**Straddling field robot for crop phenotyping**

**Who and why**
- Plant breeders record every plot by hand, in tall crops that tractors flatten. They need a battery robot that drives over two rows with instruments and an operator aboard.

**Use**
- Furrows are 1.87 m apart; other sites need 1.7 to 1.9 m, set with hand tools.
- Free space for the crop: 1.1 m wide, 1.4 m high.
- Payload 227 kg, including a rider of up to 100 kg. Instruments attach anywhere across the rows, without drilling.
- Slopes to 5° with full payload.
- Full payload on level plots: 0.5 m/s. Empty on made, level tracks: 2.2 m/s.
- All wheels stay loaded with one standing 150 mm higher.
- 3 hours of work per charge; 44 V supply; 2 kW rated drive power.
- Rain, dust and mud.

**Safety**
- A stop button halts it within 2 m without relying on software. It holds on 5° without power.

**Must carry**
- Satellite antenna (5/8-11 thread).
- Panel computer (75 mm VESA).
- Two cameras looking up and down the row from above 2 m.

**Size and mass**
- Parks in a bay 2.9 m wide, 1.3 m deep and 2.7 m high.
- Under 400 kg without rider and payload.

**Making**
- 40 a year, by a tube and sheet-metal shop that also machines.
- No budget for dies or injection moulds. Two fitters assemble it with hand tools.
- Cost aim: €16,000 in parts and labour, without instruments.

**Design reasoning**

**What the height does to everything**

The crop wants 1.4 m of free height, so the payload rides at about 1.7 m. The parking bay allows only 1.3 m along the row. A tall, short machine tips before it breaks, so I settle the ground contact first.

I plan on 367 kg empty, 594 kg loaded. On tilled soil I take a rolling resistance of a tenth of the weight: 583 N. A 5° slope adds 508 N.

**Keeping four wheels down**

A rigid frame with a wheel at each corner is simplest, but with one wheel 150 mm up it stands on three and loses grip. Sprung wheels would follow the ground, but the instruments would sway on top. I choose two pods, each with two wheels in tandem, pivoting under the frame. A rocker across the front joins them by two upright rods. When one pod noses up, the rocker pushes the other's nose down, and the bridge takes the mean pitch. On a 660 mm wheelbase, 150 mm is 13.1°, or 6.6° for each pod against the bridge. The steel stops allow 10°.

Steered wheels would need actuators beside the crop, so I steer by skidding. At a friction of 0.6, scrub asks 0.6 × 5,827 × 0.66 / 2 = 1,154 N m. Over the 1.87 m track that is 617 N a side. With rolling resistance, an outer wheel needs about 98 N m. A longer wheelbase would stand better, but it raises this scrub and fills the bay.

**One tube and one clamp**

The frame is 38.1 mm square S355 tube: four bridge tubes, eight legs and four pod rails, all with a 2.1 mm wall. A single deep beam would be stiffer, but every instrument would need its own bracket. Here an instrument clamps straight onto the tubes, wherever they are free. One folded 5 mm clamp with four M8 bolts serves 43 places. Track is set by sliding the end frames and the rocker's cranks; at narrow settings the mast slides in too.

With 227 kg across both lower tubes, each carries 1,113 N. Even with freely turning ends, 1,113 × 2.216 / 4 = 617 N m on 3.18 cm³ gives 194 MPa, against 355. All of it on one tube gives 183 MPa with held ends but 388 with free ones. At this wall, heavy instruments must therefore span both tubes.

The rocker bar needs more. A load misplaced on the front tube, with slope and braking of 0.12 g, puts about 1.4 kN on each rod. That is 1.12 kN m at the bar's inner clamp. A 2.1 wall would see 352 MPa; a 4.8 wall sees 188.

All three pivots are a bought car wheel hub with five studs on 114.3 mm. It is sealed, and made for about 1,600 N m of tilt; I estimate 1,230 at a pod. A machined pivot with its own bearings would cost more at 120 a year.

**A drive inside an 8 inch wheel**

One motor with chains for each pod would put the chains in the mud. I put a motor in each wheel instead. The climb asks (583 + 508) × 0.215 / 4 = 59 N m a wheel. A frameless 500 W motor, 100 across, gives 1.7 N m and turns at about 2,900 rpm. The wheel needs 98 rpm for 2.2 m/s, which allows about 29:1 at most; I aim at 26:1 for some speed in hand. A plain planetary train with its carrier held and a 105-tooth ring would need a sun of four teeth. Stepped planets solve it: 88/27 × 105/13 = 26.3. At 92% efficiency the wheel gets 41 N m rated and 145 peak, which covers a skid turn's 98 for a short time. How soon one turn may follow another has to be worked out from the winding's heat. At peak each pinion tooth carries 145 / 0.0525 / 3 = 920 N, so the pinions are case-hardened 16MnCr5.

The climb therefore exceeds the continuous rating. Rated torque holds the full load up not quite 2°; beyond that a thermistor in the winding limits the time.

A spring-applied 2 N m brake sits on each sun gear, where it is small, and gives 2 × 26.3 = 53 N m at the wheel, before friction in the gears adds to it. It runs dry behind its own seal. Two 6004 bearings carry the wheel, and lip seals and O-rings close the hub.

The hub covers are sand-cast A356, then turned. At 320 a year a pattern pays, a die does not, and milling the ribs from solid would waste metal and hours. Gears are hobbed or broached, and axles turned.

**The fork and its electronics**

Each wheel hangs in a fork of two 5 mm cheeks in 5052 aluminium, about a third of the weight of steel. It closes round the rails: saddle from below, a cheek from each side, a plate on top. The top screws draw the rails tight first; only then are the saddle's slotted side bolts tightened. A forked plate of wear steel, pinched shut, stops the axle turning. A 19 kg tractor weight on each module lowers the centre of mass.

The outer cheek carries a milled driver case and a 44 V, 10 Ah pack behind a folded cover. Four packs hold 1.76 kWh. They are charged to about nine tenths, to leave room for downhill braking, so 1.58 kWh counts. Full load at the 0.5 m/s asked takes 292 W at the ground, near 390 W from the packs. The four brake coils add 28 W, and the computer and the switch up to 55. That makes about 475 W, or 3.3 hours of driving without a halt; 8 Ah packs would last 2.7. Two layers of 21 mm cells, their protection board and the shell make a pack 53 mm deep, and the bay 59.

One 12 mm cable takes power, CAN and both stop-loop poles from module to module and over the bridge. Motor leads leave through the hollow axles. The stop button drops a relay on each driver board, which cuts the gate drivers and the brake coils without firmware. A socket at the rear takes 12 V to free the brakes of a dead robot.

**Rider and instruments**

The seat stands on the left rear module, with the dashboard on a post ahead of it. Brackets are laser-cut and folded steel. The dashboard housing and pendant holster are printed in PA12, since 40 a year pays for no mould. A mast on the front bridge tubes holds the computer, switch, cameras and antenna.

**Putting it together**

Weldments are coated first. Hubs are built on their axles and closed into their rims. Fitters then clamp each pod's rails to a welded cradle, bolt in the pivot, close the forks round the rails, and add wheels, weights and packs. Feet, end frames, legs and bridge tubes follow, then rocker and rods, whose threaded ends set the legs upright. The mast and the cables come last. A pack comes out behind one cover; a brake unplugs with one hub cover off.

**How fast may it go?**

I estimate that it tips at 13.8° with a centred load, as if its mass stood 1.34 m up. If a furrow stops both leading wheels, that mass must rise 40 mm to go over, which takes √(2 × 9.81 × 0.04) = 0.89 m/s. I cap it at 0.8. With the load on one tube the cap is 0.6, and the drivers assume this until the rider sets the load.

**Check against the brief**

- Track 1.7 to 1.9 m: met; the tubes allow about 1.5 to 2.07.
- Crop space: met. There is 1.28 m between the top plates' tongues at a track of 1.7 m, and 1.61 m under the tilted rocker.
- Payload 227 kg: met across both lower tubes, at 194 MPa against 355. On one tube it is missed as drawn, since free ends give 388; that takes the thicker lower tubes of the next point.
- Attachment anywhere across the rows: met for light instruments, on the rear tubes. Missed in places for heavy ones, which also need the front lower tube, where the clamps of the rocker bracket and the mast are in the way. Both lower tubes must therefore take the rocker bar's 4.8 mm wall: at 1,234 N m on 5.97 cm³, or 207 MPa, the rear one then carries the whole payload alone. Only the clamps' grip holds the bridge tubes lengthwise, so a stop against sliding that still lets the track be set has to be worked out with them.
- 5° slope: met for short climbs only; continuous climbing at full load is missed. It needs motors rated for 2.8 N m, and hubs that take them: the climb asks 59 N m, and 59 / 26.3 / 0.92 is 2.4. The rest is for softer soil; a long loaded climb must prove it. At the same diameter the stack grows from 20 mm to about 33, and the coils have only 6 mm to the Hall board. The motor housing, axle, outer cover and fork have to be worked out for that length, and so has the heat's way out.
- 0.5 m/s on level plots: met, 0.6 at the worst load place. On 5° that falls to 0.25.
- 2.2 m/s on tracks: met, 110 rpm × 0.215 m gives 2.48, on made, level ground only.
- One wheel 150 mm up: met on level ground; on a 5° slope only with the load centred, since 5 + 6.6 = 11.6° is under 13.8°. With the load on one tube it tips at 9.5°. The drivers therefore let it only creep back past 7°, and on a slope it has to go round such a step. Whether both are needed at once is a question for the buyer, still open; if so, the wheelbase and this limit must be worked out anew. A tilt test must prove the 9.5°.
- 3 hours: met for straight driving only, at full load and the 0.5 m/s asked, without a halt: 1.58 kWh at 475 W lasts 3.3 hours. At 0.6 m/s it lasts 2.9. The skid turns at the row ends have about 0.15 kWh left to them; their draw has to be worked out for the buyer's row length, and larger packs fitted if it is more. 44 V and 2 kW: met.
- Weather: to be tested.
- Stop within 2 m: to be tested. 979 N on 470 kg takes 1.5 m from top speed, plus reaction time.
- Holding on 5°: met, 979 N against 510.
- Antenna, computer and cameras: met; the cameras stand at 2.25 m.
- Bay: met at 2.55 × 1.18 × 2.37 m.
- Mass under 400 kg: to be weighed. The parts add up to 351 kg and the cables to some 3. The thicker tubes add 13, which makes the 367 I plan on, and the larger motors and their hubs will bring it to about 370.
- 40 a year without dies or moulds: met.
- Two fitters with hand tools: missed for the hubs, whose motor housings are shrunk on at 180 °C and whose bearings are pressed in. The shop must make these joints beforehand, and press the clinch nuts into the forks' sheets; frame and forks are then bolted.
- €16,000: not costed. The common clamp, bought pivots, folded sheet and sand castings serve it, but the hubs, motors, brakes and packs have to be priced before release.

The weakness that remains is the short wheelbase under a high load. Full speed, full payload and full slope never go together.

I still have to draw two changes, to the lower tubes and to the motors with their hubs; the model that follows lacks them. I won't release it without both.

design.py (build123d, millimetres) builds the pieces and their assembly, and ends with product, the parts list, where each made piece names the folder of its shop programs. Its other words: bodies: what moves as one, the first standing still; joins: how the copies of a body hold; joints: a tree, each at 0 in the pose drawn; flexible: thin and springy; stops: copies that meet at the end of a range; loops: pins that close a linkage; couples: gears, screws, belts and cables; rolls: how it runs on the floor; cables: drawn only; order: each copy with the way it comes from, and how far; show: about six seconds of the product at work; along: threaded on before the wire is fixed; seat: steadied by a rider; carries: the load of its use; yearly: how many are made in a year; spec: the ratings, loads, sizes and flows of such a product; drives: what moves each axis; tools: tool points with their payload. Part 1 of 4:

FILE: design.py
"""Straddling field robot for phenotyping: two pods of hub-driven wheels under a clamped tube gantry, linked by a rocker."""

import functools
from collections import defaultdict
from math import acos, cos, dist, pi, radians, sin, sqrt, tan

from build123d import *


# ---- Layout: x across the rows, -y forward
HALF_TRACK = 935
HALF_BASE = 330
TYRE_R = 215
PIVOT_Z = 480
POD_RANGE = (-11, 10)  # nose up, nose down
TUBE, TUBE_WALL, TUBE_R = 38.1, 2.1, 5  # 1.5 inch square tube
HALF_TUBE, BAR_WALL = TUBE / 2, 4.8
PLATE, THICK_PLATE, PLATE_R, WIDE_R = 5, 8, 5, 10
BRIDGE_LENGTH, BRIDGE_Y, BRIDGE_Z = 2540, 235, 1773
LEG_LENGTH, LEG_BOTTOM, LEG_X, LEG_Y = 1200, 640, 1108, 70
RAIL_LENGTH, RAIL_X, RAIL_UP = 1170, 63.5, 377  # "up" is from the axle
RAIL_BOTTOM_Z = TYRE_R + RAIL_UP - HALF_TUBE
MAST_LENGTH, MAST_TOP, MAST_X = 900, 2228, -940
MAST_Y = -BRIDGE_Y + TUBE
POST_LENGTH, POST_TOP = 600, 1036
CLEAR = {3: 3.4, 4: 4.5, 5: 5.5, 6: 6.6, 8: 9, 10: 11, 12: 13.5, 16: 16.3}

# ---- Tube clamp
CLAMP_LENGTH, SHORT_CLAMP_LENGTH, CLAMP_WIDTH, CLAMP_HEIGHT = 120, 76, 102, 49
CLAMP_GAP, CLAMP_PITCH, CLAMP_SLOT = 0.6, 70, 38.6
CLAMP_TOP = CLAMP_GAP + PLATE
CLAMP_HOLES = [(i * CLAMP_PITCH / 2, j * CLAMP_PITCH / 2) for i in (-1, 1) for j in (-1, 1)]
SHORT_CLAMP_HOLES = [(0, j * CLAMP_PITCH / 2) for j in (-1, 1)]

# ---- End frames and feet
BEAM_LENGTH, BEAM_HEIGHT, BEAM_WALL = 548, 101.6, TUBE_WALL  # 4 x 1.5 inch tube
BRIDGE_PITCH = BEAM_HEIGHT + 2 * PLATE + TUBE
LEG_GAP, LEG_PLATE_WIDTH, RIB_Y = 84, 250, 70
RIB_PLAY = (1, 1.2)  # of its window on the as-rolled beam, which may be 0.5 wider and 0.8 higher
FOOT_X = LEG_X - LEG_GAP / 2
FOOT_CLAMP_Z, FOOT_BOTTOM, FOOT_KNEE = 728, 395, 610

# ---- Pivot unit, a car's wheel hub, shared by both pods and the rocker; z = 0 is the stud face
STUDS, STUD_CIRCLE, STUD_LENGTH, PILOT_D = 5, 114.3, 35, 66  # car hub pattern 5 x 114.3, M12 x 1.5
FLANGE_R, FLANGE_T, SPINDLE_R, SPINDLE_BORE_R = 70, 10, 26, 13
HOUSING_R, HOUSING_FACE, HOUSING_FLANGE, HOUSING_END = 44, -58, 12, -72
HOUSING_BOLTS, HOUSING_TURN = 4, 45
BLOCK, BLOCK_PROUD, BLOCK_REACH = 20, 14, 72  # stop blocks
CRADLE_HALF, CRADLE_INNER, CRADLE_OUTER, CRADLE_DEPTH = 92, -116, 128, 165
CABLE_WINDOW = (-76, 46, 36)  # x, depth, diameter

# ---- Rocker and rods
ROCKER_Z, BAR_Z, BAR_LENGTH, ROCKER_RANGE = 1790, 1676, 2080, 4.5
ROD_Y, LOWER_EYE_Z, UPPER_EYE_Z = -414, 680, 1565
ROD_D, ROD_WALL, ROD_NECK, ROD_NOSE, ROD_FOOT = 35, 2, 44, 45, 6
BALL_D, BALL_WIDTH, EYE_R, EYE_WIDTH, ROD_END_REACH = 28.6, 21, 21, 15, 66  # ISO 12240-4 male rod end M16
BALL_SPACER, ROD_TILT = 2, 12
BALL_GAP = BALL_WIDTH + 2 * BALL_SPACER
LUG_GAP = BALL_GAP + 0.5  # welded on a jig block to within 0.2, and left bare inside; the bolt springs the lugs shut
BAR_FACE_Y = ROD_Y - BALL_GAP / 2 - THICK_PLATE
ROCKER_CLAMP_X, BRACKET_CLAMP_X, BRACKET_HALF = 72, 162, 102
CRANK_CLAMP = (-123, BAR_Z - UPPER_EYE_Z)
CLEVIS_WIDTH, CLEVIS_LENGTH, LUG_HALF = 104, 124, 29

# ---- Wheel module; heights from the axle
FORK, CHEEK, CHEEK_R = 84, 5, 6.5
DECK_UP = RAIL_UP + HALF_TUBE
WEB_TOP = DECK_UP - CHEEK_R
INNER_WEB, OUTER_WEB = (68, -23, 140), (88, -33, 134)  # half width below, bottom edge, half width on top
LIP_ANGLE, LIP_WIDTH = 45, 38
DECK_HALF, DECK_BOLT_X, DECK_BOLT_Y = 142, 22, (-126, -42, 42, 126)
SIDE_BOLT_Y, SHELF_UP, SHELF_BOLT_UP, SADDLE_BOLT_UP = 100, 230, 249, 335
SHELF_T, SHELF_HALF, SADDLE_T, SADDLE_GAP = 3, 118, 4, 1
SADDLE_PLAY, SADDLE_LIFT = 0.6, 3  # beside each rail, and along the slots of its bolts
BAY, COVER_T, COVER_TOP, COVER_CHAMFER = 59, 2, 389, 22
COVER_SCREW_Y, COVER_SCREW_UP, COVER_TOP_SCREW = 72, 32, (92, 14)
CABLE_SLOT = (92, 292, 26, 56)  # y, up, width, length; an angled plug passes it
TORQUE_BOLT, TORQUE_T, TORQUE_SLOT, PRONG_HALF, PINCH_UP = (44, 4), 10, 14.2, 16, -20
AXLE_WASHER_R, AXLE_WASHER_T = 18.5, 3
CLINCH_NUTS = {5: (6.4, 0.9, 8.7, 2), 8: (10.5, 1.4, 12.7, 5.5)}  # hole, shank, body and height
PACK_WIDTH, PACK_DEPTH, PACK_BOTTOM, PACK_HEIGHT, PACK_FOAM = 140, 53, 223, 160, 3
PACK_OUTLET_X, PACK_OUTLET = 50, 5
DRIVER_SIZE, DRIVER_UP, DRIVER_WALL, DRIVER_FLOOR = (140, 96, 32), 125, 6, 7
DRIVER_POSTS = [(i * 64, j * 42) for i in (-1, 1) for j in (-1, 1)]
DRIVER_BOARD_HOLES = [(i * 46, j * 36) for i in (-1, 1) for j in (-1, 1)]
SOCKET_Z, MOTOR_SOCKET_X, PACK_SOCKET_X, BUS_SOCKET_Y, PAD_T, BOARD_T = 20, 36, -20, 20, 3, 1.6
TERMINAL_PITCH, TERMINAL_REACH, TERMINAL_HEIGHT = 11, 19.5, 4  # screw terminals stand in line with their sockets
PHASE_TERMINALS = [(-22 + 18 * k, -35.5) for k in range(3)]
SIGNAL_PLUGS = {"motor": (58, -20.5), "pack": (-6, 35), -1: (-33.5, 31), 1: (33.5, 31)}
PAD_AT, PAD_SIZE = (-5, -16), (58, 24)
PLUG_LENGTH, SOCKET_DEPTH, ELBOW_OUT, ELBOW_UP = 32, 8, 19, 24
CHARGE_X, RELEASE_X, TAB_DROP = -14, 17, 17  # the charging and brake release sockets on the saddle's rear tab
FUSE_X, FUSE_UP, FUSE_SIZE, FUSE_GLAND = DRIVER_SIZE[0] / 2 + ELBOW_OUT, 208, (26, 44, 32), 6  # the in-line fuse holder over a bus plug
TOP_PLATE_UP = DECK_UP + CHEEK
WEIGHT_T, WEIGHT_BOLT_Y = 52, 25
STAY_D, STAY_LENGTH, STAY_DROP, STAY_THREAD = 20, 40, TOP_PLATE_UP - SHELF_BOLT_UP, 16  # the spacer from a weight's back to the cheek and shelf
WEIGHT_X = -(FORK + CHEEK + STAY_LENGTH + WEIGHT_T / 2)
TOP_SLOTS = [(52, y) for y in (-84, -28, 28, 84)]
CLEVIS_Y = ROD_Y + HALF_BASE

# ---- Geared hub; z along the axle from the wheel's middle, + outward
RIM_R, RIM_HALF, RIM_BORE_R, RIM_FACE = 101.5, 31.75, 84, 37  # 8 x 2.50 inch rim
RIM_LIP_R, RIM_LIP = 113, 4
WELL_R, WELL_HALF, BEAD_EDGE = 89.5, 12, 18  # the well is deeper than the lips are high, so that the beads go over them
LUGS, SPOKES, COVER_SCREW_R, VALVE_R = 18, 6, 93, 91.5
VALVE_WASHER = (8.2, 11.5, 1)
COVER_R, COVER_FLANGE, BOSS_END = 99, 43, 77
WHEEL_BEARING, WHEEL_SEAT = (20, 42, 12), 58  # 6004
RACE_FIT, SOFT_FIT, CUP_FIT, SEAL_FIT, BEAD_FIT = 0.012, 0.02, 0.03, 0.3, 4.4  # interference on the diameter of races in steel and in aluminium, needle cups (R6), seals and tyre beads
RACE_FLOAT, SLIP_FIT, JOURNAL_PLAY = 0.15, 0.04, 0.02
SEAL = (25, 35, 6)
SUN_TEETH, WHEEL_TEETH, FIRST_MODULE = 27, 88, 0.8
PINION_TEETH, RING_TEETH, SECOND_MODULE, PINION_SHIFT = 13, 105, 1, 0.3
BACKLASH, PLANETS = 0.06, 3
PLANET_R = FIRST_MODULE * (SUN_TEETH + WHEEL_TEETH) / 2
RATIO = WHEEL_TEETH / SUN_TEETH * RING_TEETH / PINION_TEETH
RING_Z, RING_R, RING_SCREWS, RING_SCREW_R, RING_SINK, RING_SINK_D = (-47, -31), 68, 6, 61.5, 7.5, 9
RING_DOWEL_ANGLE = 30
PINION_Z, CARRIER_Z, PLANET_WHEEL_Z, BACK_Z = (-46, -30), (-29.5, -19.5), (-19, -11), (-10.5, -2.5)
CARRIER_R, SLEEVE_R, SLEEVE_D, SLEEVE_REACH, SLEEVE_TURN = 65, 57.5, 9, 4, 60
FRONT_NEEDLES, BACK_NEEDLES, PLANET_FLAT = (10, 14, 10), (8, 12, 8), 4.2  # HK1010, HK0808
TIMING_R, TIMING_D, TOOTH_LEAD_IN = 28, 4, 0.6
STATOR_R, ROTOR_BORE_R, STACK_Z = 50, 20, (6, 26)
COILS, COIL_R, COIL_TURN, COIL_HEAD, KEY_DEPTH = 12, 38.5, 15, 5, 1.5
BRAKE_R, BRAKE_BORE_R, BRAKE_Z, BRAKE_SCREW_R, BRAKE_LEAD = 35, 10, (-46.5, -28.5), 31, (41, 60)  # the lead by its radius and angle
DISC_R, DISC_Z, SUN_END, SUN_FLATS = 26, (-34, -31), -36, 18
BRAKE_SEAL, FACE_RING, NOSE_RING = (19, 27, 4), (30, 1.5), (17, 1.5)  # a shaft seal and two O-rings keep the grease from the brake
BRAKE_GAP, HEX_FIT = 1, 0.06  # between bush and brake, and the motor housing's interference on the axle's flats
BRAKE_PLUG_D, BRAKE_PLUG_Z, BRAKE_PLUG_TAB = 7, (-44, -24), (9, 1.5)  # its tab by reach and thickness
SMALL_ROTOR_BEARING, LARGE_ROTOR_BEARING, ROTOR_SEATS = (15, 24, 5), (15, 32, 9), (6, 19)  # 6802, 6002
AXLE_TAIL, AXLE_END, AXLE_R, AXLE_HEX, HEX_Z, AXLE_FLATS, AXLE_BORE = -106, 111, 7.5, 22, (41, 55), 14, 8
AXLE_STEP, AXLE_SLOT_Z, AXLE_COLLAR_R, FLATS_Z = -76, (30, 53), 13, FORK + CHEEK - 1
HALL_Z, HALL_RADII, HALL_SCREW_R, HALL_TURN = 39, (21, 45), 40, 30
HALL_PLUGS = {"signals": (27, 135), "brake": BRAKE_LEAD, "thermistor": (BRAKE_LEAD[0], 180)}  # radius and angle
LEAD_D, BUS_D, POTTING = 7, 12, 20
MOTOR_RATED, MOTOR_PEAK, GEAR_EFFICIENCY, WHEEL_RPM = 1.7, 6, 0.92, 110

# ---- Seat, controls and instruments
SEAT_RISE, SEAT_BOLT_X, SEAT_BOLT_Y = 59, 30, (-25, 70)
DISPLAY_AT, DISPLAY_TILT, DISPLAY_SIZE, DISPLAY_CLAMP_Z, VESA = (-858, -148, 1494), 37, (290, 178, 45), 1455, 75  # VESA 75
POST_Y = -CRADLE_HALF - HALF_TUBE
POST_CLAMP_Z, DASH_CLAMP_Z, HOLSTER_Z = 495, 995, 780
DASH_AT, DASH_TILT, DASH_SIZE, DASH_HOOD = (-856, -117, 1016), 45, (146, 100, 32), 46
DASH_SCREWS = [(i * 63, j * 40) for i in (-1, 1) for j in (-1, 1)]
DASH_MOUNT_X, DASH_BACK_T, DASH_BOARD_Z, DASH_PORTS = 26, 4, 8, (-40, 0, 40)
DASH_PLUG_Y, SCREEN_PLUG_X, MAIN_SWITCH_Y = 29, 42, 20
SEALING_WASHER = (4.3, 9, 0.8)
DASH_FOAM, DASH_SEAM = 3, 2  # the gasket, free and squeezed
SCREEN_SIZE, BEZEL_WIDTH, BEZEL_RISE = (106, 68, 4), 8, 2
SWITCH_Z, SWITCH_SIZE, SWITCH_SCREWS = 1990, (100, 156, 60), (35, 70)
CONVERTER_AT, CONVERTER_SCREW = (-86, -45), 20
HEAD_CLAMP_Z, PLATFORM_Z, CAMERA_Y, PLATFORM_IN = 2186, 2245, (-68, 130), 26
MAST_TIE_Z, LEG_TIES = 2120, {"right": (1220, 1630), "left": (1370, 1420)}
ANTENNA_POST, ANTENNA_NUT, STOP_SCREW_Y = 62, 10, 24
LEAD_IN, SEAM, CLAMP_WASHER = 0.35, 2, (8.4, 16, 1.6)


# ---- Sketch and feature helpers
def rounded(*corners):
    """A face from corners (x, y), or (x, y, radius) where they are rounded."""
    runs = []
    for k, corner in enumerate(corners):
        here, before, after = (Vector(*corners[(k + i) % len(corners)][:2]) for i in (0, -1, 1))
        if len(corner) == 2:
            runs.append([here])
            continue
        a, b = (before - here).normalized(), (after - here).normalized()
        half = acos(a.dot(b)) / 2
        run = corner[2] / tan(half)
        runs.append([here + a * run, here + (a + b).normalized() * corner[2] * (1 / sin(half) - 1), here + b * run])
    edges = []
    for run, following in zip(runs, runs[1:] + runs[:1]):
        if len(run) == 3:
            edges.append(Edge.make_three_point_arc(*run))
        if (run[-1] - following[0]).length > 1e-6:
            edges.append(Edge.make_line(run[-1], following[0]))
    return Face(Wire(edges))


def both_sides(*corners):
    """A face that is symmetric about its y axis, from the corners of its right half."""
    return rounded(*corners, *[(-c[0], *c[1:]) for c in reversed(corners)])


def chamfered(corners):
    """The points of a half section from corners (r, z), or (r, z, chamfer)."""
    points = []
    for k, corner in enumerate(corners):
        for other in (corners[k - 1], corners[(k + 1) % len(corners)])[: len(corner) - 1]:
            share = corner[2] / dist(corner[:2], other[:2]) if len(corner) == 3 else 0
            points.append(tuple(c + (o - c) * share for c, o in zip(corner[:2], other)))
    return points


def half_section(corners):
    """The face that is revolved about z."""
    return Plane.XZ * rounded(*chamfered(corners))


def bend(plane, a, b, angle, t=PLATE, r=PLATE_R):
    """Adds a bend to the sheet on plane, which lies left of the edge a-b. Gives the plane of the next leg: x along the edge from its middle, y away from it."""
    a, b = plane.from_local_coords(a), plane.from_local_coords(b)
    edge = Plane((a + b) / 2, x_dir=a - b, z_dir=plane.z_dir)
    centre = r + t if angle > 0 else -r
    cut_edge = Face.make_rect((a - b).length, t, Plane(edge.origin + edge.z_dir * t / 2, x_dir=edge.x_dir, z_dir=edge.y_dir))
    revolve(cut_edge, Axis(edge.origin + edge.z_dir * centre, edge.x_dir if angle > 0 else -edge.x_dir), abs(angle))
    return Plane(edge.location * Pos(0, 0, centre) * Rot(angle, 0, 0) * Pos(0, 0, -centre))


def leg(half, length, r=0):
    """The outline of a plain leg of sheet, with its free corners rounded."""
    return both_sides((half, 0), (half, length, r) if r else (half, length))


def circle_of(radius, count, start=0):
    return [(radius * cos(radians(start + 360 * k / count)), radius * sin(radians(start + 360 * k / count))) for k in range(count)]


def polar(radius, angle):
    return circle_of(radius, 1, angle)[0]


def mirrored(x, *ys):
    return [(i * x, y) for y in ys for i in (-1, 1)]


def frame(origin, z=(0, 0, 1), x=(1, 0, 0)):
    return Plane(origin, x_dir=x, z_dir=z).location


def toothed(module, teeth, shift=0, addendum=1, dedendum=1.25, backlash=BACKLASH):
    """The outline of 20 degree involute teeth, with a tooth on +x."""
    pitch, pressure = module * teeth / 2, radians(20)
    base, tip, root = pitch * cos(pressure), pitch + module * (addendum + shift), pitch - module * (dedendum - shift)
    involute = lambda a: tan(a) - a
    thickness = module * (pi / 2 + 2 * shift * tan(pressure)) - backlash
    half = lambda r: thickness / (2 * pitch) + involute(pressure) - involute(acos(min(base / r, 1)))
    start, edges = max(base, root), []
    for k in range(teeth):
        at = lambda r, side, n=k: Vector(r * cos(2 * pi * n / teeth + side * half(r)), r * sin(2 * pi * n / teeth + side * half(r)))
        flank = (start, (start + tip) / 2, tip)
        edges += [Edge.make_three_point_arc(*[at(r, side) for r in flank]) for side in (-1, 1)]
        edges += [Edge.make_line(at(tip, -1), at(tip, 1)), Edge.make_line(at(root, 1), at(root, -1, k + 1))]
        if root < base:
            edges += [Edge.make_line(at(root, side), at(base, side)) for side in (-1, 1)]
    return Face(Wire(edges))


def web_half(web, up):
    """Half the width of a cheek's web at that height."""
    low, bottom, high = web
    return low + (high - low) * (up - bottom) / (WEB_TOP - bottom)


def turned(section):
    with BuildPart() as piece:
        revolve(half_section(section), Axis.Z)
    return piece.part


UP = (Align.CENTER, Align.CENTER, Align.MIN)
DOWN = (Align.CENTER, Align.CENTER, Align.MAX)
CUT = Mode.SUBTRACT
FLIP = Rot(180, 0, 0)
BEND, WIDE_BEND = PLATE + PLATE_R, PLATE + WIDE_R
STUD_PLACES, HOUSING_PLACES = circle_of(STUD_CIRCLE / 2, STUDS, -90), circle_of(STUD_CIRCLE / 2, HOUSING_BOLTS, HOUSING_TURN)


# ---- Tubes and clamps
def square_tube(length, wall=TUBE_WALL):
    with BuildPart() as tube:
        with BuildSketch(Plane.YZ):
            RectangleRounded(TUBE, TUBE, TUBE_R)
            RectangleRounded(TUBE - 2 * wall, TUBE - 2 * wall, TUBE_R - wall, mode=CUT)
        extrude(amount=length / 2, both=True)
    return tube.part


def make_bridge_tube():
    return square_tube(BRIDGE_LENGTH)


def make_leg_tube():
    return square_tube(LEG_LENGTH)


def make_pod_rail():
    return square_tube(RAIL_LENGTH)


def make_rocker_bar():
    return square_tube(BAR_LENGTH, BAR_WALL)


def make_mast():
    return square_tube(MAST_LENGTH)


HOLSTER_SCREWS, RIVET_NUT = (HOLSTER_Z + 52, HOLSTER_Z + 76), (6, 1, 11)  # body, flange and length of an M4 rivet nut


def make_dashboard_post():
    with BuildPart() as post:
        add(square_tube(POST_LENGTH))
        with Locations(*[(z - POST_TOP + POST_LENGTH / 2, 0, HALF_TUBE) for z in HOLSTER_SCREWS]):
            Hole(RIVET_NUT[0] / 2, TUBE_WALL + 1)
    return post.part


def saddle_clamp(length, holes=()):
    """A channel whose window runs through both ends and the floor. The tube lies on z = 0, and the bolts draw the window's top onto it."""
    half, flat = CLAMP_WIDTH / 2, length / 2 - WIDE_BEND
    floor = Plane.XY.offset(CLAMP_GAP)
    with BuildPart() as clamp:
        with BuildSketch(floor):
            Rectangle(2 * flat, CLAMP_WIDTH)
            for hole in holes:
                with Locations(hole):
                    Circle(CLEAR[8] / 2, mode=CUT)
        extrude(amount=PLATE)
        for s in (1, -1):
            end = bend(floor, (s * flat, -s * half), (s * flat, s * half), 90, r=WIDE_R)
            with BuildSketch(end):
                add(leg(half, CLAMP_HEIGHT - CLAMP_GAP - WIDE_BEND, 16))
            extrude(amount=PLATE)
        with BuildSketch(Plane.YZ):
            add(leg(CLAMP_SLOT / 2, TUBE, 2.5))
        extrude(amount=length, both=True, mode=CUT)
    return clamp.part


def make_tube_clamp():
    return saddle_clamp(CLAMP_LENGTH, CLAMP_HOLES)


def make_short_clamp():
    return saddle_clamp(SHORT_CLAMP_LENGTH, SHORT_CLAMP_HOLES)


# ---- End frames
LEG_HOLES = [(s * LEG_Y + y, x) for s in (-1, 1) for x, y in CLAMP_HOLES]
RIB_WIDTH = LEG_GAP - 2 * THICK_PLATE


def make_end_beam():
    with BuildPart() as beam:
        with BuildSketch(Plane.YZ):
            RectangleRounded(TUBE, BEAM_HEIGHT, TUBE_R)
            RectangleRounded(TUBE - 2 * BEAM_WALL, BEAM_HEIGHT - 2 * BEAM_WALL, TUBE_R - BEAM_WALL, mode=CUT)
        extrude(amount=BEAM_LENGTH / 2, both=True)
    return beam.part


def make_beam_pad():
    with BuildPart() as pad:
        with BuildSketch():
            RectangleRounded(CLAMP_LENGTH, CLAMP_WIDTH, 8)
            with Locations(*CLAMP_HOLES):
                Circle(CLEAR[8] / 2, mode=CUT)
        extrude(amount=PLATE)
    return pad.part


def make_beam_rib():
    with BuildPart() as rib:
        with BuildSketch():
            Rectangle(RIB_WIDTH, CLAMP_LENGTH)
            RectangleRounded(TUBE + RIB_PLAY[0], BEAM_HEIGHT + RIB_PLAY[1], TUBE_R - 1, mode=CUT)
        extrude(amount=PLATE)
    return rib.part


def make_leg_plate():
    with BuildPart() as plate:
        with BuildSketch():
            RectangleRounded(LEG_PLATE_WIDTH, CLAMP_LENGTH, 8)
            RectangleRounded(38, 84, 12, mode=CUT)
            with Locations(*LEG_HOLES):
                Circle(4, mode=CUT)  # M8
        extrude(amount=THICK_PLATE)
    return plate.part


# ---- Feet; heights from the pod pivot
FOOT_UP = FOOT_CLAMP_Z - PIVOT_Z
CRADLE_UP = RAIL_BOTTOM_Z - PIVOT_Z


def block_place(angle):
    """Where a stop block stands so that the cradle's top meets it flat when the pod has pitched by angle."""
    return Rot(0, 0, angle) * Pos(BLOCK_REACH if angle > 0 else -BLOCK_REACH, CRADLE_UP + BLOCK / 2)


def make_stop_block():
    with BuildPart() as block:
        Box(BLOCK, BLOCK, BLOCK_PROUD + THICK_PLATE, align=UP)
    return block.part


def make_foot_plate():
    with BuildPart() as plate:
        with BuildSketch():
            add(both_sides((RIB_Y + 14, FOOT_BOTTOM - PIVOT_Z, 30), (RIB_Y + 14, FOOT_KNEE - PIVOT_Z, 30), (LEG_PLATE_WIDTH / 2, FOOT_UP - CLAMP_LENGTH / 2, 12), (LEG_PLATE_WIDTH / 2, FOOT_UP + CLAMP_LENGTH / 2, 8)))
            Circle(PILOT_D / 2 + 0.25, mode=CUT)
            with Locations(*STUD_PLACES):
                Circle(6.25, mode=CUT)
            with Locations((0, 190)):
                RectangleRounded(38, 190, 12, mode=CUT)
            with Locations(*[block_place(angle) * Pos(0, -0.2) for angle in POD_RANGE]):
                Rectangle(BLOCK + 0.4, BLOCK + 0.4, mode=CUT)
            with Locations(*[(x, FOOT_UP + y) for x, y in LEG_HOLES]):
                Circle(4, mode=CUT)  # M8
        extrude(amount=THICK_PLATE)
    return plate.part


def make_foot_rib():
    top, bottom = FOOT_UP + CLAMP_LENGTH / 2, FOOT_BOTTOM - PIVOT_Z + 8
    with BuildPart() as rib:
        with BuildSketch():
            add(rounded((0, bottom), (32, bottom, 12), (RIB_WIDTH, FOOT_KNEE - PIVOT_Z, 60), (RIB_WIDTH, top), (0, top)))
        extrude(amount=PLATE)
    return rib.part


def make_cradle_top():
    """Lies under both rails; its holes are tapped, since the pivot leaves no room for a spanner below."""
    with BuildPart() as top:
        with BuildSketch():
            add(rounded((CRADLE_INNER, -CRADLE_HALF), (CRADLE_OUTER, -CRADLE_HALF), (CRADLE_OUTER, CRADLE_HALF), (CRADLE_INNER, CRADLE_HALF)))
            with Locations((-RAIL_X, 0)):
                RectangleRounded(32, 84, 12, mode=CUT)
            with Locations(*[(s * RAIL_X + y, x) for s in (-1, 1) for x, y in CLAMP_HOLES]):
                Circle(4, mode=CUT)  # M8
        extrude(amount=THICK_PLATE)
    return top.part


def make_cradle_side():
    """y = 0 is the underside of the rails."""
    post = POST_CLAMP_Z - RAIL_BOTTOM_Z
    with BuildPart() as side:
        with BuildSketch():
            add(rounded((CRADLE_INNER, -66, 12), (-55, -132, 30), (40, -CRADLE_DEPTH, 12), (92, -CRADLE_DEPTH, 12), (CRADLE_OUTER, -30, 8), (CRADLE_OUTER, -THICK_PLATE), (CRADLE_INNER, -THICK_PLATE)))
            with Locations(*[(x, post + y) for x, y in CLAMP_HOLES]):
                Circle(CLEAR[8] / 2, mode=CUT)
            with Locations((CABLE_WINDOW[0], -CABLE_WINDOW[1])):
                Circle(CABLE_WINDOW[2] / 2, mode=CUT)
        extrude(amount=PLATE)
    return side.part


CRADLE_CORNER = (CRADLE_HALF - PLATE, CRADLE_UP - THICK_PLATE, 6)


def make_cradle_arch():
    """Backs the cradle's edge where the stop blocks meet it."""
    with BuildPart() as arch:
        with BuildSketch():
            add(both_sides((CRADLE_CORNER[0], CRADLE_CORNER[1] - 22, 2), CRADLE_CORNER))
            Circle(FLANGE_R + 3, mode=CUT)
        extrude(amount=THICK_PLATE)
    return arch.part


def make_hub_plate():
    with BuildPart() as plate:
        with BuildSketch():
            add(both_sides((CRADLE_CORNER[0], -FLANGE_R, 4), CRADLE_CORNER))
            Circle(HOUSING_R + 0.25, mode=CUT)
            with Locations(*HOUSING_PLACES):
                Circle(CLEAR[10] / 2, mode=CUT)
        extrude(amount=THICK_PLATE)
    return plate.part


# ---- Rocker; x across, y up, z forward from the pivot's mounting faces
ROCKER_FACE_Y = BAR_FACE_Y + PLATE
BRACKET_FACE_Y = ROCKER_FACE_Y - HOUSING_FACE


def make_rocker_bracket():
    """A hat section on both front bridge tubes; z = 0 is the face for the pivot housing."""
    flat, web = BRACKET_HALF - WIDE_BEND, Plane.XY.offset(-PLATE)
    wall = -BRIDGE_Y - HALF_TUBE - BRACKET_FACE_Y - 2 * WIDE_BEND
    middle, tall, web_tall = BRIDGE_Z - ROCKER_Z, BRIDGE_PITCH + CLAMP_WIDTH, 160
    with BuildPart() as bracket:
        with BuildSketch(web):
            Rectangle(2 * flat, web_tall)
            Circle(HOUSING_R + 0.25, mode=CUT)
            with Locations(*HOUSING_PLACES):
                Circle(CLEAR[10] / 2, mode=CUT)
        extrude(amount=PLATE)
        for s in (1, -1):
            side = bend(web, (s * flat, -s * web_tall / 2), (s * flat, s * web_tall / 2), -90, r=WIDE_R)
            ends = [(-s * middle + i * tall / 2, wall) for i in (1, -1)]
            with BuildSketch(side):
                add(rounded((-web_tall / 2, 0), (web_tall / 2, 0), *ends))
            extrude(amount=PLATE)
            foot = bend(side, *ends, 90, r=WIDE_R)
            clamp = BRACKET_CLAMP_X - BRACKET_HALF - WIDE_R
            with BuildSketch(foot):
                add(leg(tall / 2, clamp + CLAMP_LENGTH / 2, 8))
                with Locations(*[(i * BRIDGE_PITCH / 2 + y, clamp + x) for i in (-1, 1) for x, y in CLAMP_HOLES]):
                    Circle(CLEAR[8] / 2, mode=CUT)
                with Locations(*[(i * BRIDGE_PITCH / 2, clamp + 4) for i in (-1, 0, 1)]):
                    SlotOverall(62, 26, rotation=90, mode=CUT)
            extrude(amount=PLATE)
    return bracket.part


def make_rocker_plate():
    top, bottom = (82, 78), (146, BAR_Z - ROCKER_Z - CLAMP_WIDTH / 2)
    with BuildPart() as plate:
        with BuildSketch():
            add(both_sides(bottom, top))
            Circle(PILOT_D / 2 + 0.25, mode=CUT)
            with Locations(*STUD_PLACES):
                Circle(6.25, mode=CUT)
            with Locations(*[(s * ROCKER_CLAMP_X + x, BAR_Z - ROCKER_Z + y) for s in (-1, 1) for x, y in CLAMP_HOLES]):
                Circle(CLEAR[8] / 2, mode=CUT)
            with Locations((0, BAR_Z - ROCKER_Z + 24)):
                Circle(12, mode=CUT)
        extrude(amount=PLATE)
        for a, b in ((bottom, top), ((-top[0], top[1]), (-bottom[0], bottom[1]))):
            side = bend(Plane.XY, a, b, -90, r=1.5 * PLATE)
            with BuildSketch(side):
                add(leg(dist(a, b) / 2, 18, 6))
            extrude(amount=PLATE)
    return plate.part


def make_crank():
    """The eye is the origin."""
    x, y = CRANK_CLAMP
    left, right, top, eye = x - CLAMP_LENGTH / 2, x + CLAMP_LENGTH / 2, y + CLAMP_WIDTH / 2, 22
    with BuildPart() as crank:
        with BuildSketch():
            add(rounded((left, top, 8), (left, 36, 10), (left + 58, -eye, 10), (eye, -eye, eye), (eye, eye, eye), (right + 26, eye, 10), (right, eye + 26, 10), (right, top, 8)))
            Circle(CLEAR[16] / 2, mode=CUT)
            with Locations(*[(x + u, y + v) for u, v in CLAMP_HOLES]):
                Circle(4, mode=CUT)  # M8
        extrude(amount=THICK_PLATE)
    return crank.part


ROD_LENGTH = UPPER_EYE_Z - LOWER_EYE_Z - 2 * ROD_NECK - ROD_NOSE - ROD_FOOT
ROD_SPIGOT_R, ROD_SPIGOT = ROD_D / 2 - ROD_WALL - 0.2, 24
ROD_THREAD = 30
NOSE_SECTION = [(7, -ROD_SPIGOT), (ROD_SPIGOT_R, -ROD_SPIGOT, 1), (ROD_SPIGOT_R, 0), (ROD_D / 2, 0), (ROD_D / 2, 8), (14, ROD_NOSE), (8, ROD_NOSE), (8, ROD_NOSE - ROD_THREAD), (7, ROD_NOSE - ROD_THREAD)]
ROD_FOOT_SECTION = [(8, -ROD_SPIGOT), (ROD_SPIGOT_R, -ROD_SPIGOT, 1), (ROD_SPIGOT_R, 0), (ROD_D / 2, 0), (ROD_D / 2, ROD_FOOT, 1), (8, ROD_FOOT)]


def make_rod_tube():
    with BuildPart() as tube:
        with BuildSketch():
            Circle(ROD_D / 2)
            Circle(ROD_D / 2 - ROD_WALL, mode=CUT)
        extrude(amount=ROD_LENGTH)
    return tube.part


def make_rod_nose():
    return turned(NOSE_SECTION)


def make_rod_foot():
    return turned(ROD_FOOT_SECTION)


CLEVIS_BOLTS = mirrored(DECK_BOLT_X, *DECK_BOLT_Y[:2])
LUG_RISE = LOWER_EYE_Z - TYRE_R - TOP_PLATE_UP - PLATE - THICK_PLATE


def make_clevis_base():
    with BuildPart() as base:
        with BuildSketch():
            RectangleRounded(CLEVIS_WIDTH, CLEVIS_LENGTH, 5)
            with Locations(*[(x, y - CLEVIS_Y) for x, y in CLEVIS_BOLTS]):
                Circle(CLEAR[8] / 2, mode=CUT)
        extrude(amount=THICK_PLATE)
    return base.part


def make_clevis_lug():
    with BuildPart() as lug:
        with BuildSketch():
            add(both_sides((LUG_HALF, -LUG_RISE), (15.5, 19, 18)))
            Circle(CLEAR[16] / 2, mode=CUT)
        extrude(amount=THICK_PLATE)
    return lug.part


# ---- Wheel module; a cheek has the axle at its origin, y up and z away from the wheel
SIDE_BOLTS = mirrored(SIDE_BOLT_Y, SHELF_BOLT_UP, SADDLE_BOLT_UP)
DECK_FLAT = FORK - CHEEK_R - 0.5
SLOT_PLACES = mirrored(*CABLE_SLOT[:2])


def cheek(web, slot):
    """The web with its dropout, and its half of the module's top."""
    low, bottom, high = web
    with BuildPart() as half:
        with BuildSketch():
            add(both_sides((low, bottom), (high, WEB_TOP)))
            with Locations((0, bottom)):
                SlotCenterToCenter(-2 * bottom, slot, rotation=90, mode=CUT)
            with Locations(*SIDE_BOLTS):
                Circle(CLEAR[6] / 2, mode=CUT)
            with Locations((0, SHELF_BOLT_UP)):  # for the stay's screw, and its driver from the other side
                Circle(CLEAR[8] / 2, mode=CUT)
        extrude(amount=CHEEK)
        top = bend(Plane.XY, (high - 3, WEB_TOP), (3 - high, WEB_TOP), -90, CHEEK, CHEEK_R)
        with BuildSketch(top):
            add(both_sides((high - 3, 0), (DECK_HALF, 14, 4), (DECK_HALF, DECK_FLAT, 3)))
            with Locations(*[(y, FORK - CHEEK_R - DECK_BOLT_X) for y in DECK_BOLT_Y]):
                Circle(CLEAR[8] / 2, mode=CUT)
        extrude(amount=CHEEK)
    return half.part


def side_edges(web, relief):
    """Both slanted edges of a web, each with the sign of x toward its top."""
    low, bottom, high = web
    up = WEB_TOP - relief
    return [((low, bottom), (web_half(web, up), up), -1), ((-web_half(web, up), up), (-low, bottom), 1)]


def make_inner_cheek():
    with BuildPart() as inner:
        add(cheek(INNER_WEB, 12.4))
        for a, b, up in side_edges(INNER_WEB, 5):
            lip, half = bend(Plane.XY, a, b, LIP_ANGLE, CHEEK, CHEEK_R), dist(a, b) / 2
            with BuildSketch(lip):
                add(rounded((-up * half, 0), (up * half, 0), (up * (half - 30), LIP_WIDTH, 8), (-up * (half - 6), LIP_WIDTH, 5)))
            extrude(amount=CHEEK)
    return inner.part


def make_outer_cheek():
    flange = BAY - CHEEK_R
    with BuildPart() as outer:
        add(cheek(OUTER_WEB, 20.4))
        with BuildSketch():
            with Locations(*mirrored(*TORQUE_BOLT)):
                Circle(CLINCH_NUTS[8][0] / 2)
            with Locations(*mirrored(COVER_SCREW_Y, COVER_SCREW_UP), *mirrored(FUSE_X, FUSE_UP), *[(x, DRIVER_UP + y) for x, y in DRIVER_POSTS]):
                Circle(CLEAR[5] / 2)
            with Locations(*SLOT_PLACES):
                SlotOverall(CABLE_SLOT[3], CABLE_SLOT[2], rotation=90)
        extrude(amount=CHEEK, mode=CUT)
        for a, b, up in side_edges(OUTER_WEB, 2):
            side, half = bend(Plane.XY, a, b, 90, CHEEK, CHEEK_R), dist(a, b) / 2
            with BuildSketch(side):
                add(rounded((-up * half, 0), (up * half, 0), (up * half, flange - COVER_CHAMFER, 6), (up * (half - COVER_CHAMFER), flange, 6), (-up * (half - 14), flange, 4), (-up * half, flange - 14, 4)))
            extrude(amount=CHEEK)
    return outer.part


def make_side_cover():
    """z = 0 is the outer cheek's face."""
    t, r, bottom = COVER_T, COVER_T + 0.5, 15
    setback = (r + t) * tan(radians(22.5))
    top = COVER_TOP - COVER_CHAMFER - setback
    low, high = (web_half(OUTER_WEB, up) + CHEEK_R - 1.2 for up in (bottom, top))
    face, slant = Plane.XY.offset(BAY - t), COVER_CHAMFER * sqrt(2) - 2 * setback
    with BuildPart() as cover:
        with BuildSketch(face):
            add(both_sides((38, 36, 6), (56, bottom, 4), (low, bottom, 3), (high, top)))
            with Locations(*mirrored(COVER_SCREW_Y, COVER_SCREW_UP)):
                Circle(CLEAR[5] / 2, mode=CUT)
        extrude(amount=t)
        shoulder = bend(face, (high, top), (-high, top), -45, t, r)
        with BuildSketch(shoulder):
            add(leg(high, slant))
        extrude(amount=t)
        lip, start = bend(shoulder, (high, slant), (-high, slant), -45, t, r), BAY - COVER_CHAMFER - setback
        with BuildSketch(lip):
            add(leg(high, start - 1, 4))
            with Locations(*mirrored(COVER_TOP_SCREW[0], start - COVER_TOP_SCREW[1])):
                Circle(CLEAR[5] / 2, mode=CUT)
        extrude(amount=t)
    return cover.part


CRADLE_T = 2


def make_pack_cradle():
    """A tray on the outer cheek, held by the shelf and saddle bolts; the side cover shuts it."""
    t, r, half, arm = CRADLE_T, CRADLE_T + 0.5, PACK_WIDTH / 2 + 0.5, SIDE_BOLT_Y + 10
    bottom, top, side = PACK_BOTTOM + r, COVER_TOP - COVER_T - t - r, half - r
    low, high = SHELF_BOLT_UP + 10, SADDLE_BOLT_UP - 10
    with BuildPart() as cradle:
        with BuildSketch():
            add(both_sides((side, bottom), (side, low - 20, 2), (arm, low - 20, 4), (arm, low, 4), (side, low, 1), (side, high, 1), (arm, high, 4), (arm, top)))
            with Locations(*SIDE_BOLTS):
                Circle(CLEAR[6] / 2, mode=CUT)
            with Locations((0, (bottom + top) / 2)):
                RectangleRounded(80, 124, 12, mode=CUT)
        extrude(amount=t)
        floor = bend(Plane.XY, (-side, bottom), (side, bottom), 90, t, r)
        with BuildSketch(floor):
            add(leg(side, PACK_DEPTH - 5, 4))
            with Locations((-PACK_OUTLET_X, PACK_DEPTH)):
                SlotCenterToCenter(2 * (PACK_DEPTH - SOCKET_Z + t + r), 20, rotation=90, mode=CUT)
        extrude(amount=t)
        roof = bend(Plane.XY, (arm, top), (-arm, top), 90, t, r)
        with BuildSketch(roof):
            add(leg(arm, 19.5, 3))
            with Locations(*mirrored(COVER_TOP_SCREW[0], COVER_TOP_SCREW[1] - t - r)):
                Circle(CLINCH_NUTS[5][0] / 2, mode=CUT)
        extrude(amount=t)
        for a, b in (((side, low + 5), (side, high - 5)), ((-side, high - 5), (-side, low + 5))):
            wall = bend(Plane.XY, a, b, 90, t, r)
            with BuildSketch(wall):
                add(leg(dist(a, b) / 2, 22, 4))
            extrude(amount=t)
    return cradle.part


def make_shelf():
    t, r = SHELF_T, 4
    flat = FORK - t - r
    with BuildPart() as shelf:
        with BuildSketch():
            Rectangle(2 * flat, 2 * SHELF_HALF)
        extrude(amount=t)
        for s in (1, -1):
            side = bend(Plane.XY, (s * flat, -s * SHELF_HALF), (s * flat, s * SHELF_HALF), 90, t, r)
            with BuildSketch(side):
                add(leg(SHELF_HALF, 23, 6))
                with Locations((0, SHELF_BOLT_UP - SHELF_UP - t - r)):
                    Circle(CLEAR[8] / 2, mode=CUT)
                    with Locations(*mirrored(SIDE_BOLT_Y, 0)):
                        Circle(CLEAR[6] / 2, mode=CUT)
            extrude(amount=t)
    return shelf.part


SADDLE_UP, SADDLE_R, SADDLE_HALF = DECK_UP - SADDLE_GAP - SADDLE_T, 5, DECK_HALF - 2.5


def make_rail_saddle():
    """Rises between the rails and reaches under both. The top screws draw the rails up against the cheeks, and only then is it bolted to these, through its slots."""
    t, r, half, short = SADDLE_T, SADDLE_R, SADDLE_HALF, SIDE_BOLT_Y + 16
    wall_x = RAIL_X - HALF_TUBE - SADDLE_PLAY
    flat, wall, under = wall_x - t - r, TUBE - SADDLE_GAP - t - 2 * r, FORK - wall_x - t - 2 * r
    with BuildPart() as saddle:
        with BuildSketch():
            Rectangle(2 * flat, 2 * half)
            with Locations(*mirrored(DECK_BOLT_X, *DECK_BOLT_Y)):
                Circle(CLINCH_NUTS[8][0] / 2, mode=CUT)
        extrude(amount=t)
        for s in (1, -1):
            plane = bend(Plane.XY, (s * flat, -s * short), (s * flat, s * short), -90, t, r)
            for length, angle in ((wall, 90), (under, -90)):
                with BuildSketch(plane):
                    add(leg(short, length))
                extrude(amount=t)
                plane = bend(plane, (short, length), (-short, length), angle, t, r)
            with BuildSketch(plane):
                add(leg(short, 26, 6))
                with Locations(*mirrored(SIDE_BOLT_Y, RAIL_UP - HALF_TUBE - t - r - SADDLE_BOLT_UP)):
                    SlotOverall(CLEAR[6] + SADDLE_LIFT, CLEAR[6], rotation=90, mode=CUT)
            extrude(amount=t)
            tab = bend(Plane.XY, (s * flat, s * half), (-s * flat, s * half), -90, t, r)
            with BuildSketch(tab):
                add(leg(flat, 30, 3))
                for x, d in ((CHARGE_X, 16), (RELEASE_X, 12)) * (s > 0):
                    with Locations((x, TAB_DROP)):
                        Circle(d / 2 + 0.15, mode=CUT)
            extrude(amount=t)
    return saddle.part


def make_top_plate():
    """Ties the cheeks' tops together; its folded tongue carries a weight. The stay below takes the weight's moment: the root sees under 25 MPa in the field, and under 80 if the rider steps on it."""
    inner, outer, half, tongue, tip = -98, 77, 138, 50, -208
    with BuildPart() as plate:
        with BuildSketch():
            add(rounded((outer, -half + 30, 8), (outer, half - 30, 8), (outer - 30, half, 8), (inner, half, 8), (inner, tongue, 2.5), (tip, tongue), (tip, -tongue), (inner, -tongue, 2.5), (inner, -half, 8), (outer - 30, -half, 8)))
            with Locations(*mirrored(DECK_BOLT_X, *DECK_BOLT_Y)):
                Circle(CLEAR[8] / 2, mode=CUT)
            with Locations((WEIGHT_X, WEIGHT_BOLT_Y), (WEIGHT_X, -WEIGHT_BOLT_Y)):
                Circle(CLEAR[12] / 2, mode=CUT)
            with Locations(*TOP_SLOTS):
                SlotOverall(26, CLEAR[8], mode=CUT)
        extrude(amount=PLATE)
        for a, b in (((inner - 6, tongue), (tip, tongue)), ((tip, -tongue), (inner - 6, -tongue))):
            side = bend(Plane.XY, a, b, 90, PLATE, CHEEK_R)
            with BuildSketch(side):
                add(leg(dist(a, b) / 2, 50, 18))
            extrude(amount=PLATE)
    return plate.part


def torque_fork():
    tips, slot_top = PINCH_UP - 6, 15
    with BuildPart() as fork:
        with BuildSketch():
            add(both_sides((PRONG_HALF, tips, 1), (PRONG_HALF, PINCH_UP + 8, 2), (58, -10, 8), (58, 18, 8), (14, 32, 8)))
            with Locations(*mirrored(*TORQUE_BOLT)):
                Circle(CLEAR[8] / 2, mode=CUT)
            add(both_sides((TORQUE_SLOT / 2 + 1, tips), (TORQUE_SLOT / 2, tips + 1), (TORQUE_SLOT / 2, slot_top)), mode=CUT)
            with Locations((0, slot_top)):
                Circle(TORQUE_SLOT / 2, mode=CUT)
        extrude(amount=TORQUE_T)
    return fork.part


def make_torque_plate():
    """A fork on the axle's flats. The bolt through both prongs draws it shut, so that the axle cannot rock."""
    with BuildPart() as plate:
        add(torque_fork())
        with Locations(frame((PRONG_HALF, PINCH_UP, TORQUE_T / 2), (1, 0, 0), (0, 1, 0))):
            Hole(CLEAR[5] / 2, 2 * PRONG_HALF)
    return plate.part


# ---- Motor driver
SOCKETS = {"motor": frame((MOTOR_SOCKET_X, -DRIVER_SIZE[1] / 2, SOCKET_Z), (0, -1, 0)), "pack": frame((PACK_SOCKET_X, DRIVER_SIZE[1] / 2, SOCKET_Z), (0, 1, 0), (0, 0, 1)),
           -1: frame((-DRIVER_SIZE[0] / 2, BUS_SOCKET_Y, SOCKET_Z), (-1, 0, 0), (0, 0, 1)), 1: frame((DRIVER_SIZE[0] / 2, BUS_SOCKET_Y, SOCKET_Z), (1, 0, 0), (0, 0, -1))}
TERMINALS = {"pack": [(PACK_SOCKET_X + s * TERMINAL_PITCH / 2, DRIVER_SIZE[1] / 2 - SOCKET_DEPTH - TERMINAL_REACH + 2) for s in (1, -1)],
             **{side: [(side * (DRIVER_SIZE[0] / 2 - SOCKET_DEPTH - TERMINAL_REACH), BUS_SOCKET_Y - s * TERMINAL_PITCH / 2) for s in (1, -1)] for side in (-1, 1)}}  # plus, minus
LID_T, POST_THREAD, BOARD_THREAD = 3, 10, 4.2

def driver_room(inset):
    """The room between the case's walls and corner posts."""
    x, y = DRIVER_SIZE[0] / 2 - DRIVER_WALL - inset, DRIVER_SIZE[1] / 2 - DRIVER_WALL - inset
    return both_sides((x - 10, -y, 8), (x, -y + 10, 8), (x, y - 10, 8), (x - 10, y, 8))


def driver_outline():
    x, y = DRIVER_SIZE[0] / 2, DRIVER_SIZE[1] / 2
    return both_sides((x, -y, 6), (x, y, 6))


def make_driver_case():
    height = DRIVER_SIZE[2]
    with BuildPart() as case:
        with BuildSketch():
            add(driver_outline())
        extrude(amount=height)
        extrude(Plane.XY.offset(DRIVER_FLOOR) * driver_room(0), height, dir=(0, 0, 1), mode=CUT)
        with Locations(*[face * Pos(x, y) for x, y in DRIVER_POSTS for face in (Pos(0, 0, height), FLIP)]):
            Hole(2.5, POST_THREAD)  # M5, blind from both faces
            Hole(2.1, POST_THREAD + 2)
        with Locations(*[(x, y, DRIVER_FLOOR) for x, y in DRIVER_BOARD_HOLES]):
            Hole(1.5, BOARD_THREAD)  # M3, blind to keep water out
            Hole(1.25, BOARD_THREAD + 0.8)
        with Locations(*SOCKETS.values()):
            Hole(8, DRIVER_WALL + 1)  # M16 x 1.5
    return case.part


def make_driver_lid():
    with BuildPart() as lid:
        with BuildSketch():
            add(driver_outline())
            with Locations(*DRIVER_POSTS):
                Circle(CLEAR[5] / 2, mode=CUT)
        extrude(amount=LID_T)
    return lid.part


GASKET_T, LID_SHIM = 1.5, (5, 8, 1)  # shim rings at the screws stop the lid with the foam squeezed by a third


def make_driver_gasket():
    with BuildPart() as gasket:
        with BuildSketch():
            add(driver_outline())
            add(driver_room(0), mode=CUT)
            with Locations(*DRIVER_POSTS):
                Circle(LID_SHIM[1] / 2 + 0.1, mode=CUT)
        extrude(amount=GASKET_T)
    return gasket.part


def make_driver_board():
    with BuildPart() as board:
        with BuildSketch():
            add(driver_room(1))
            with Locations(*DRIVER_BOARD_HOLES):
                Circle(1.6, mode=CUT)
        extrude(amount=BOARD_T)
    return board.part


# ---- Geared hub
RIM_HALF_SECTION = [(WELL_R, WELL_HALF), (RIM_R, BEAD_EDGE), (RIM_R, RIM_HALF), (RIM_LIP_R, RIM_HALF, 1.5), (RIM_LIP_R, RIM_FACE + RIM_LIP, 1), (RIM_LIP_R - 5, RIM_FACE + RIM_LIP), (RIM_LIP_R - 9, RIM_FACE), (RIM_BORE_R, RIM_FACE, 1)]
RIM_SECTION = RIM_HALF_SECTION + [(c[0], -c[1], *c[2:]) for c in reversed(RIM_HALF_SECTION)]
COVER_SCREWS = circle_of(COVER_SCREW_R, SPOKES, 180 / SPOKES)
RIM_THREAD, VALVE_THREAD, VALVE_DRILL, VALVE_HOLE = 11, 11, 30, 12


def make_rim():
    with BuildPart() as rim:
        revolve(half_section(RIM_SECTION), Axis.Z)
        for face in (Pos(0, 0, RIM_FACE), FLIP * Pos(0, 0, RIM_FACE)):
            with Locations(*[face * Pos(x, y) for x, y in COVER_SCREWS]):
                Hole(2.5, RIM_THREAD)  # M5
                Hole(2.1, RIM_THREAD + 2)
        with Locations((VALVE_R, 0, RIM_FACE)):
            Hole(4, VALVE_THREAD)  # M8
            Hole(3.4, VALVE_DRILL)
            with Locations((0, 0, -VALVE_DRILL)):
                Cone(0, 3.4, 3.4 / tan(radians(59)), align=DOWN, mode=CUT)
    return rim.part


RING_SEAT, SPIGOT_Z, O_RING = -RING_Z[0], RIM_FACE - 8, (164, 2.5)
O_RING_GROOVE = (RIM_BORE_R - 2, SPIGOT_Z + 2, SPIGOT_Z + 5.4)  # radius, from, to
WHEEL_SEAT_R, SMALL_SEAT_R, LARGE_SEAT_R = ((size[1] - fit) / 2 for size, fit in ((WHEEL_BEARING, SOFT_FIT), (SMALL_ROTOR_BEARING, RACE_FIT), (LARGE_ROTOR_BEARING, RACE_FIT)))
BEARING_END = WHEEL_SEAT + WHEEL_BEARING[2]
COVER_OUTSIDE = [(COVER_R, COVER_FLANGE), (86, COVER_FLANGE), (75, 60), (29, 66), (27, BOSS_END)]
COVER_INSIDE = [(SEAL[1] / 2, BOSS_END), (SEAL[1] / 2, BEARING_END + RACE_FLOAT), (WHEEL_SEAT_R, BEARING_END + RACE_FLOAT), (WHEEL_SEAT_R, WHEEL_SEAT, 0.5), (28, WHEEL_SEAT), (52, 54),
                (55, RING_SEAT), (RING_R, RING_SEAT), (RING_R, RING_SEAT - 4, 0.5), (76, RING_SEAT - 4), (78, SPIGOT_Z)]
COVER_SECTION = [(RIM_BORE_R - 0.04, SPIGOT_Z, 0.5), (RIM_BORE_R - 0.04, RIM_FACE), (COVER_R, RIM_FACE), *COVER_OUTSIDE, *COVER_INSIDE]
RING_SCREW_PLACES = circle_of(RING_SCREW_R, RING_SCREWS)
RING_DOWEL = polar(RING_SCREW_R, RING_DOWEL_ANGLE)
SPOT_FACE, SPOT_FACE_D, RING_THREAD, DOWEL_DEPTH = COVER_FLANGE - 1.5, 10, 9, 8.5


RIB_SIDE = [(24, 64), (74, 58), (84, COVER_FLANGE - 1), (96.5, COVER_FLANGE - 1), (96, 47), (75, 66), (24, 73)]
RIB_OFFSET, RIB_SPREAD, RIB_FOOT, RIB_DRAFT, RIB_BLEND = 4.4, 4.4, 6.6, 2, 2


@functools.cache
def spokes():
    """Six twin ribs on the cover, with draft for the sand."""
    height = BOSS_END - COVER_FLANGE
    with BuildPart() as rib:
        with BuildSketch(Plane.XZ):
            add(rounded(*RIB_SIDE))
        extrude(amount=RIB_FOOT, both=True)
        with BuildSketch(Plane.YZ):
            add(both_sides((RIB_FOOT / 2, COVER_FLANGE - 1), (RIB_FOOT / 2 - height * tan(radians(RIB_DRAFT)), BOSS_END)))
        extrude(amount=COVER_R, mode=Mode.INTERSECT)
    return [Rot(0, 0, 360 * k / SPOKES) * Pos(0, s * RIB_OFFSET) * Rot(0, 0, s * RIB_SPREAD) * rib.part for k in range(SPOKES) for s in (1, -1)]


def ribbed(section):
    """The dome with its ribs blended in."""
    with BuildPart() as dome:
        revolve(half_section(section), Axis.Z)
        add(spokes())
        fillet([edge for edge in dome.edges(Select.NEW) if edge.center().Z > COVER_FLANGE - 0.5], RIB_BLEND)
    return dome.part


def make_hub_cover():
    with BuildPart() as cover:
        add(ribbed(COVER_SECTION))
        r, z0, z1 = O_RING_GROOVE
        revolve(half_section([(r, z0), (RIM_BORE_R, z0), (RIM_BORE_R, z1), (r, z1)]), Axis.Z, mode=CUT)
        with Locations(*[(x, y, SPOT_FACE) for x, y in COVER_SCREWS]):
            Cylinder(SPOT_FACE_D / 2, 10, align=UP, mode=CUT)
            Hole(CLEAR[5] / 2, SPOT_FACE - RIM_FACE)
        with Locations((VALVE_R, 0, COVER_FLANGE)):
            Hole(VALVE_HOLE / 2, COVER_FLANGE - RIM_FACE)
        with Locations(*[(x, y, RING_SEAT) for x, y in RING_SCREW_PLACES]):
            Cylinder(2.5, RING_THREAD, align=UP, mode=CUT)  # M5
            Cylinder(2.1, RING_THREAD + 1.5, align=UP, mode=CUT)
        with Locations((RING_DOWEL[0], -RING_DOWEL[1], RING_SEAT)):
            Cylinder(2.5, DOWEL_DEPTH, align=UP, mode=CUT)
    return cover.part


RING_ADDENDUM = 0.85
RING_TIP_R = SECOND_MODULE * (RING_TEETH / 2 + PINION_SHIFT - RING_ADDENDUM) - 0.05
RING_SECTION = [(RING_TIP_R, RING_Z[0]), (RING_R - 0.03, RING_Z[0], 0.5), (RING_R - 0.03, RING_Z[1], 0.5), (RING_TIP_R, RING_Z[1], TOOTH_LEAD_IN)]


def ring_teeth():
    return toothed(SECOND_MODULE, RING_TEETH, PINION_SHIFT, 1.25, RING_ADDENDUM, -BACKLASH)


def make_ring_gear():
    with BuildPart() as ring:
        revolve(half_section(RING_SECTION), Axis.Z)
        with BuildSketch(Plane.XY.offset(RING_Z[0])):
            add(ring_teeth())
            with Locations(RING_DOWEL):
                Circle(2.5)
        extrude(amount=RING_Z[1] - RING_Z[0], mode=CUT)
        with Locations(*[(x, y, RING_Z[1]) for x, y in RING_SCREW_PLACES]):
            CounterBoreHole(CLEAR[5] / 2, RING_SINK_D / 2, RING_SINK, RING_Z[1] - RING_Z[0])
    return ring.part


def tip_radius(module, teeth, shift=0):
    return module * (teeth / 2 + 1 + shift)


PINION_R, WHEEL_R, SUN_R = tip_radius(SECOND_MODULE, PINION_TEETH, PINION_SHIFT), tip_radius(FIRST_MODULE, WHEEL_TEETH), tip_radius(FIRST_MODULE, SUN_TEETH)
FRONT_JOURNAL_R, BACK_JOURNAL_R = FRONT_NEEDLES[0] / 2, BACK_NEEDLES[0] / 2
PINION_SECTION = [(0, PINION_Z[0]), (PINION_R, PINION_Z[0], TOOTH_LEAD_IN), (PINION_R, PINION_Z[1]), (FRONT_JOURNAL_R, PINION_Z[1]), (FRONT_JOURNAL_R, PLANET_WHEEL_Z[1], 0.4), (BACK_JOURNAL_R, PLANET_WHEEL_Z[1]), (BACK_JOURNAL_R, BACK_Z[1], 0.5), (0, BACK_Z[1])]
WHEEL_SECTION = [(PLANET_FLAT - 0.1, PLANET_WHEEL_Z[0]), (WHEEL_R, PLANET_WHEEL_Z[0]), (WHEEL_R, PLANET_WHEEL_Z[1], TOOTH_LEAD_IN), (PLANET_FLAT - 0.1, PLANET_WHEEL_Z[1])]
WHEEL_HOLES, WHEEL_HOLE_D = circle_of(19, 6), 14
SUN_Z = (PLANET_WHEEL_Z[0], BACK_Z[0])
ROTOR_END = ROTOR_SEATS[1] + LARGE_ROTOR_BEARING[2]
SUN_NECK_R, SUN_SHOULDER, SUN_COLLAR_R = BRAKE_SEAL[0] / 2, 2, 22
PLANET_FIT, PINION_FLAT = 0.03, PLANET_FLAT - 0.02
SUN_SECTION = [(AXLE_R + 0.25, SUN_END), (SUN_NECK_R, SUN_END, 0.5), (SUN_NECK_R, SUN_Z[0]), (SUN_R, SUN_Z[0], TOOTH_LEAD_IN), (SUN_R, SUN_Z[1]), (SUN_NECK_R, SUN_Z[1]), (SUN_NECK_R, SUN_SHOULDER), (13, SUN_SHOULDER), (ROTOR_BORE_R - 0.03, STACK_Z[0] + 1.5), (ROTOR_BORE_R - 0.03, STACK_Z[1]),
               (SUN_COLLAR_R, STACK_Z[1]), (SUN_COLLAR_R, ROTOR_END),
               (LARGE_SEAT_R, ROTOR_END, 0.5), (LARGE_SEAT_R, ROTOR_SEATS[1]), (SMALL_SEAT_R, ROTOR_SEATS[1], 0.5), (SMALL_SEAT_R, ROTOR_SEATS[0]),
               (10, ROTOR_SEATS[0]), (10, ROTOR_SEATS[0] - 1), (AXLE_R + 0.25, ROTOR_SEATS[0] - 1)]


def tooth_gaps(module, teeth, span, shift=0):
    """What the hob takes from a blank."""
    with BuildPart() as gaps:
        with BuildSketch(Plane.XY.offset(span[0])):
            Circle(tip_radius(module, teeth, shift) + 1)
            add(toothed(module, teeth, shift, addendum=1.05), mode=CUT)
        extrude(amount=span[1] - span[0])
    return gaps.part


def planet_seat(tight):
    """The flat by which a planet wheel drives its pinion. It faces the timing hole, and both sets of teeth are hobbed square to it."""
    with BuildSketch() as seat:
        Circle(FRONT_JOURNAL_R - tight / 2)
        with Locations((0, PLANET_FLAT + 1)):
            Rectangle(2 * PINION_R, 2, mode=CUT)
    return seat.sketch
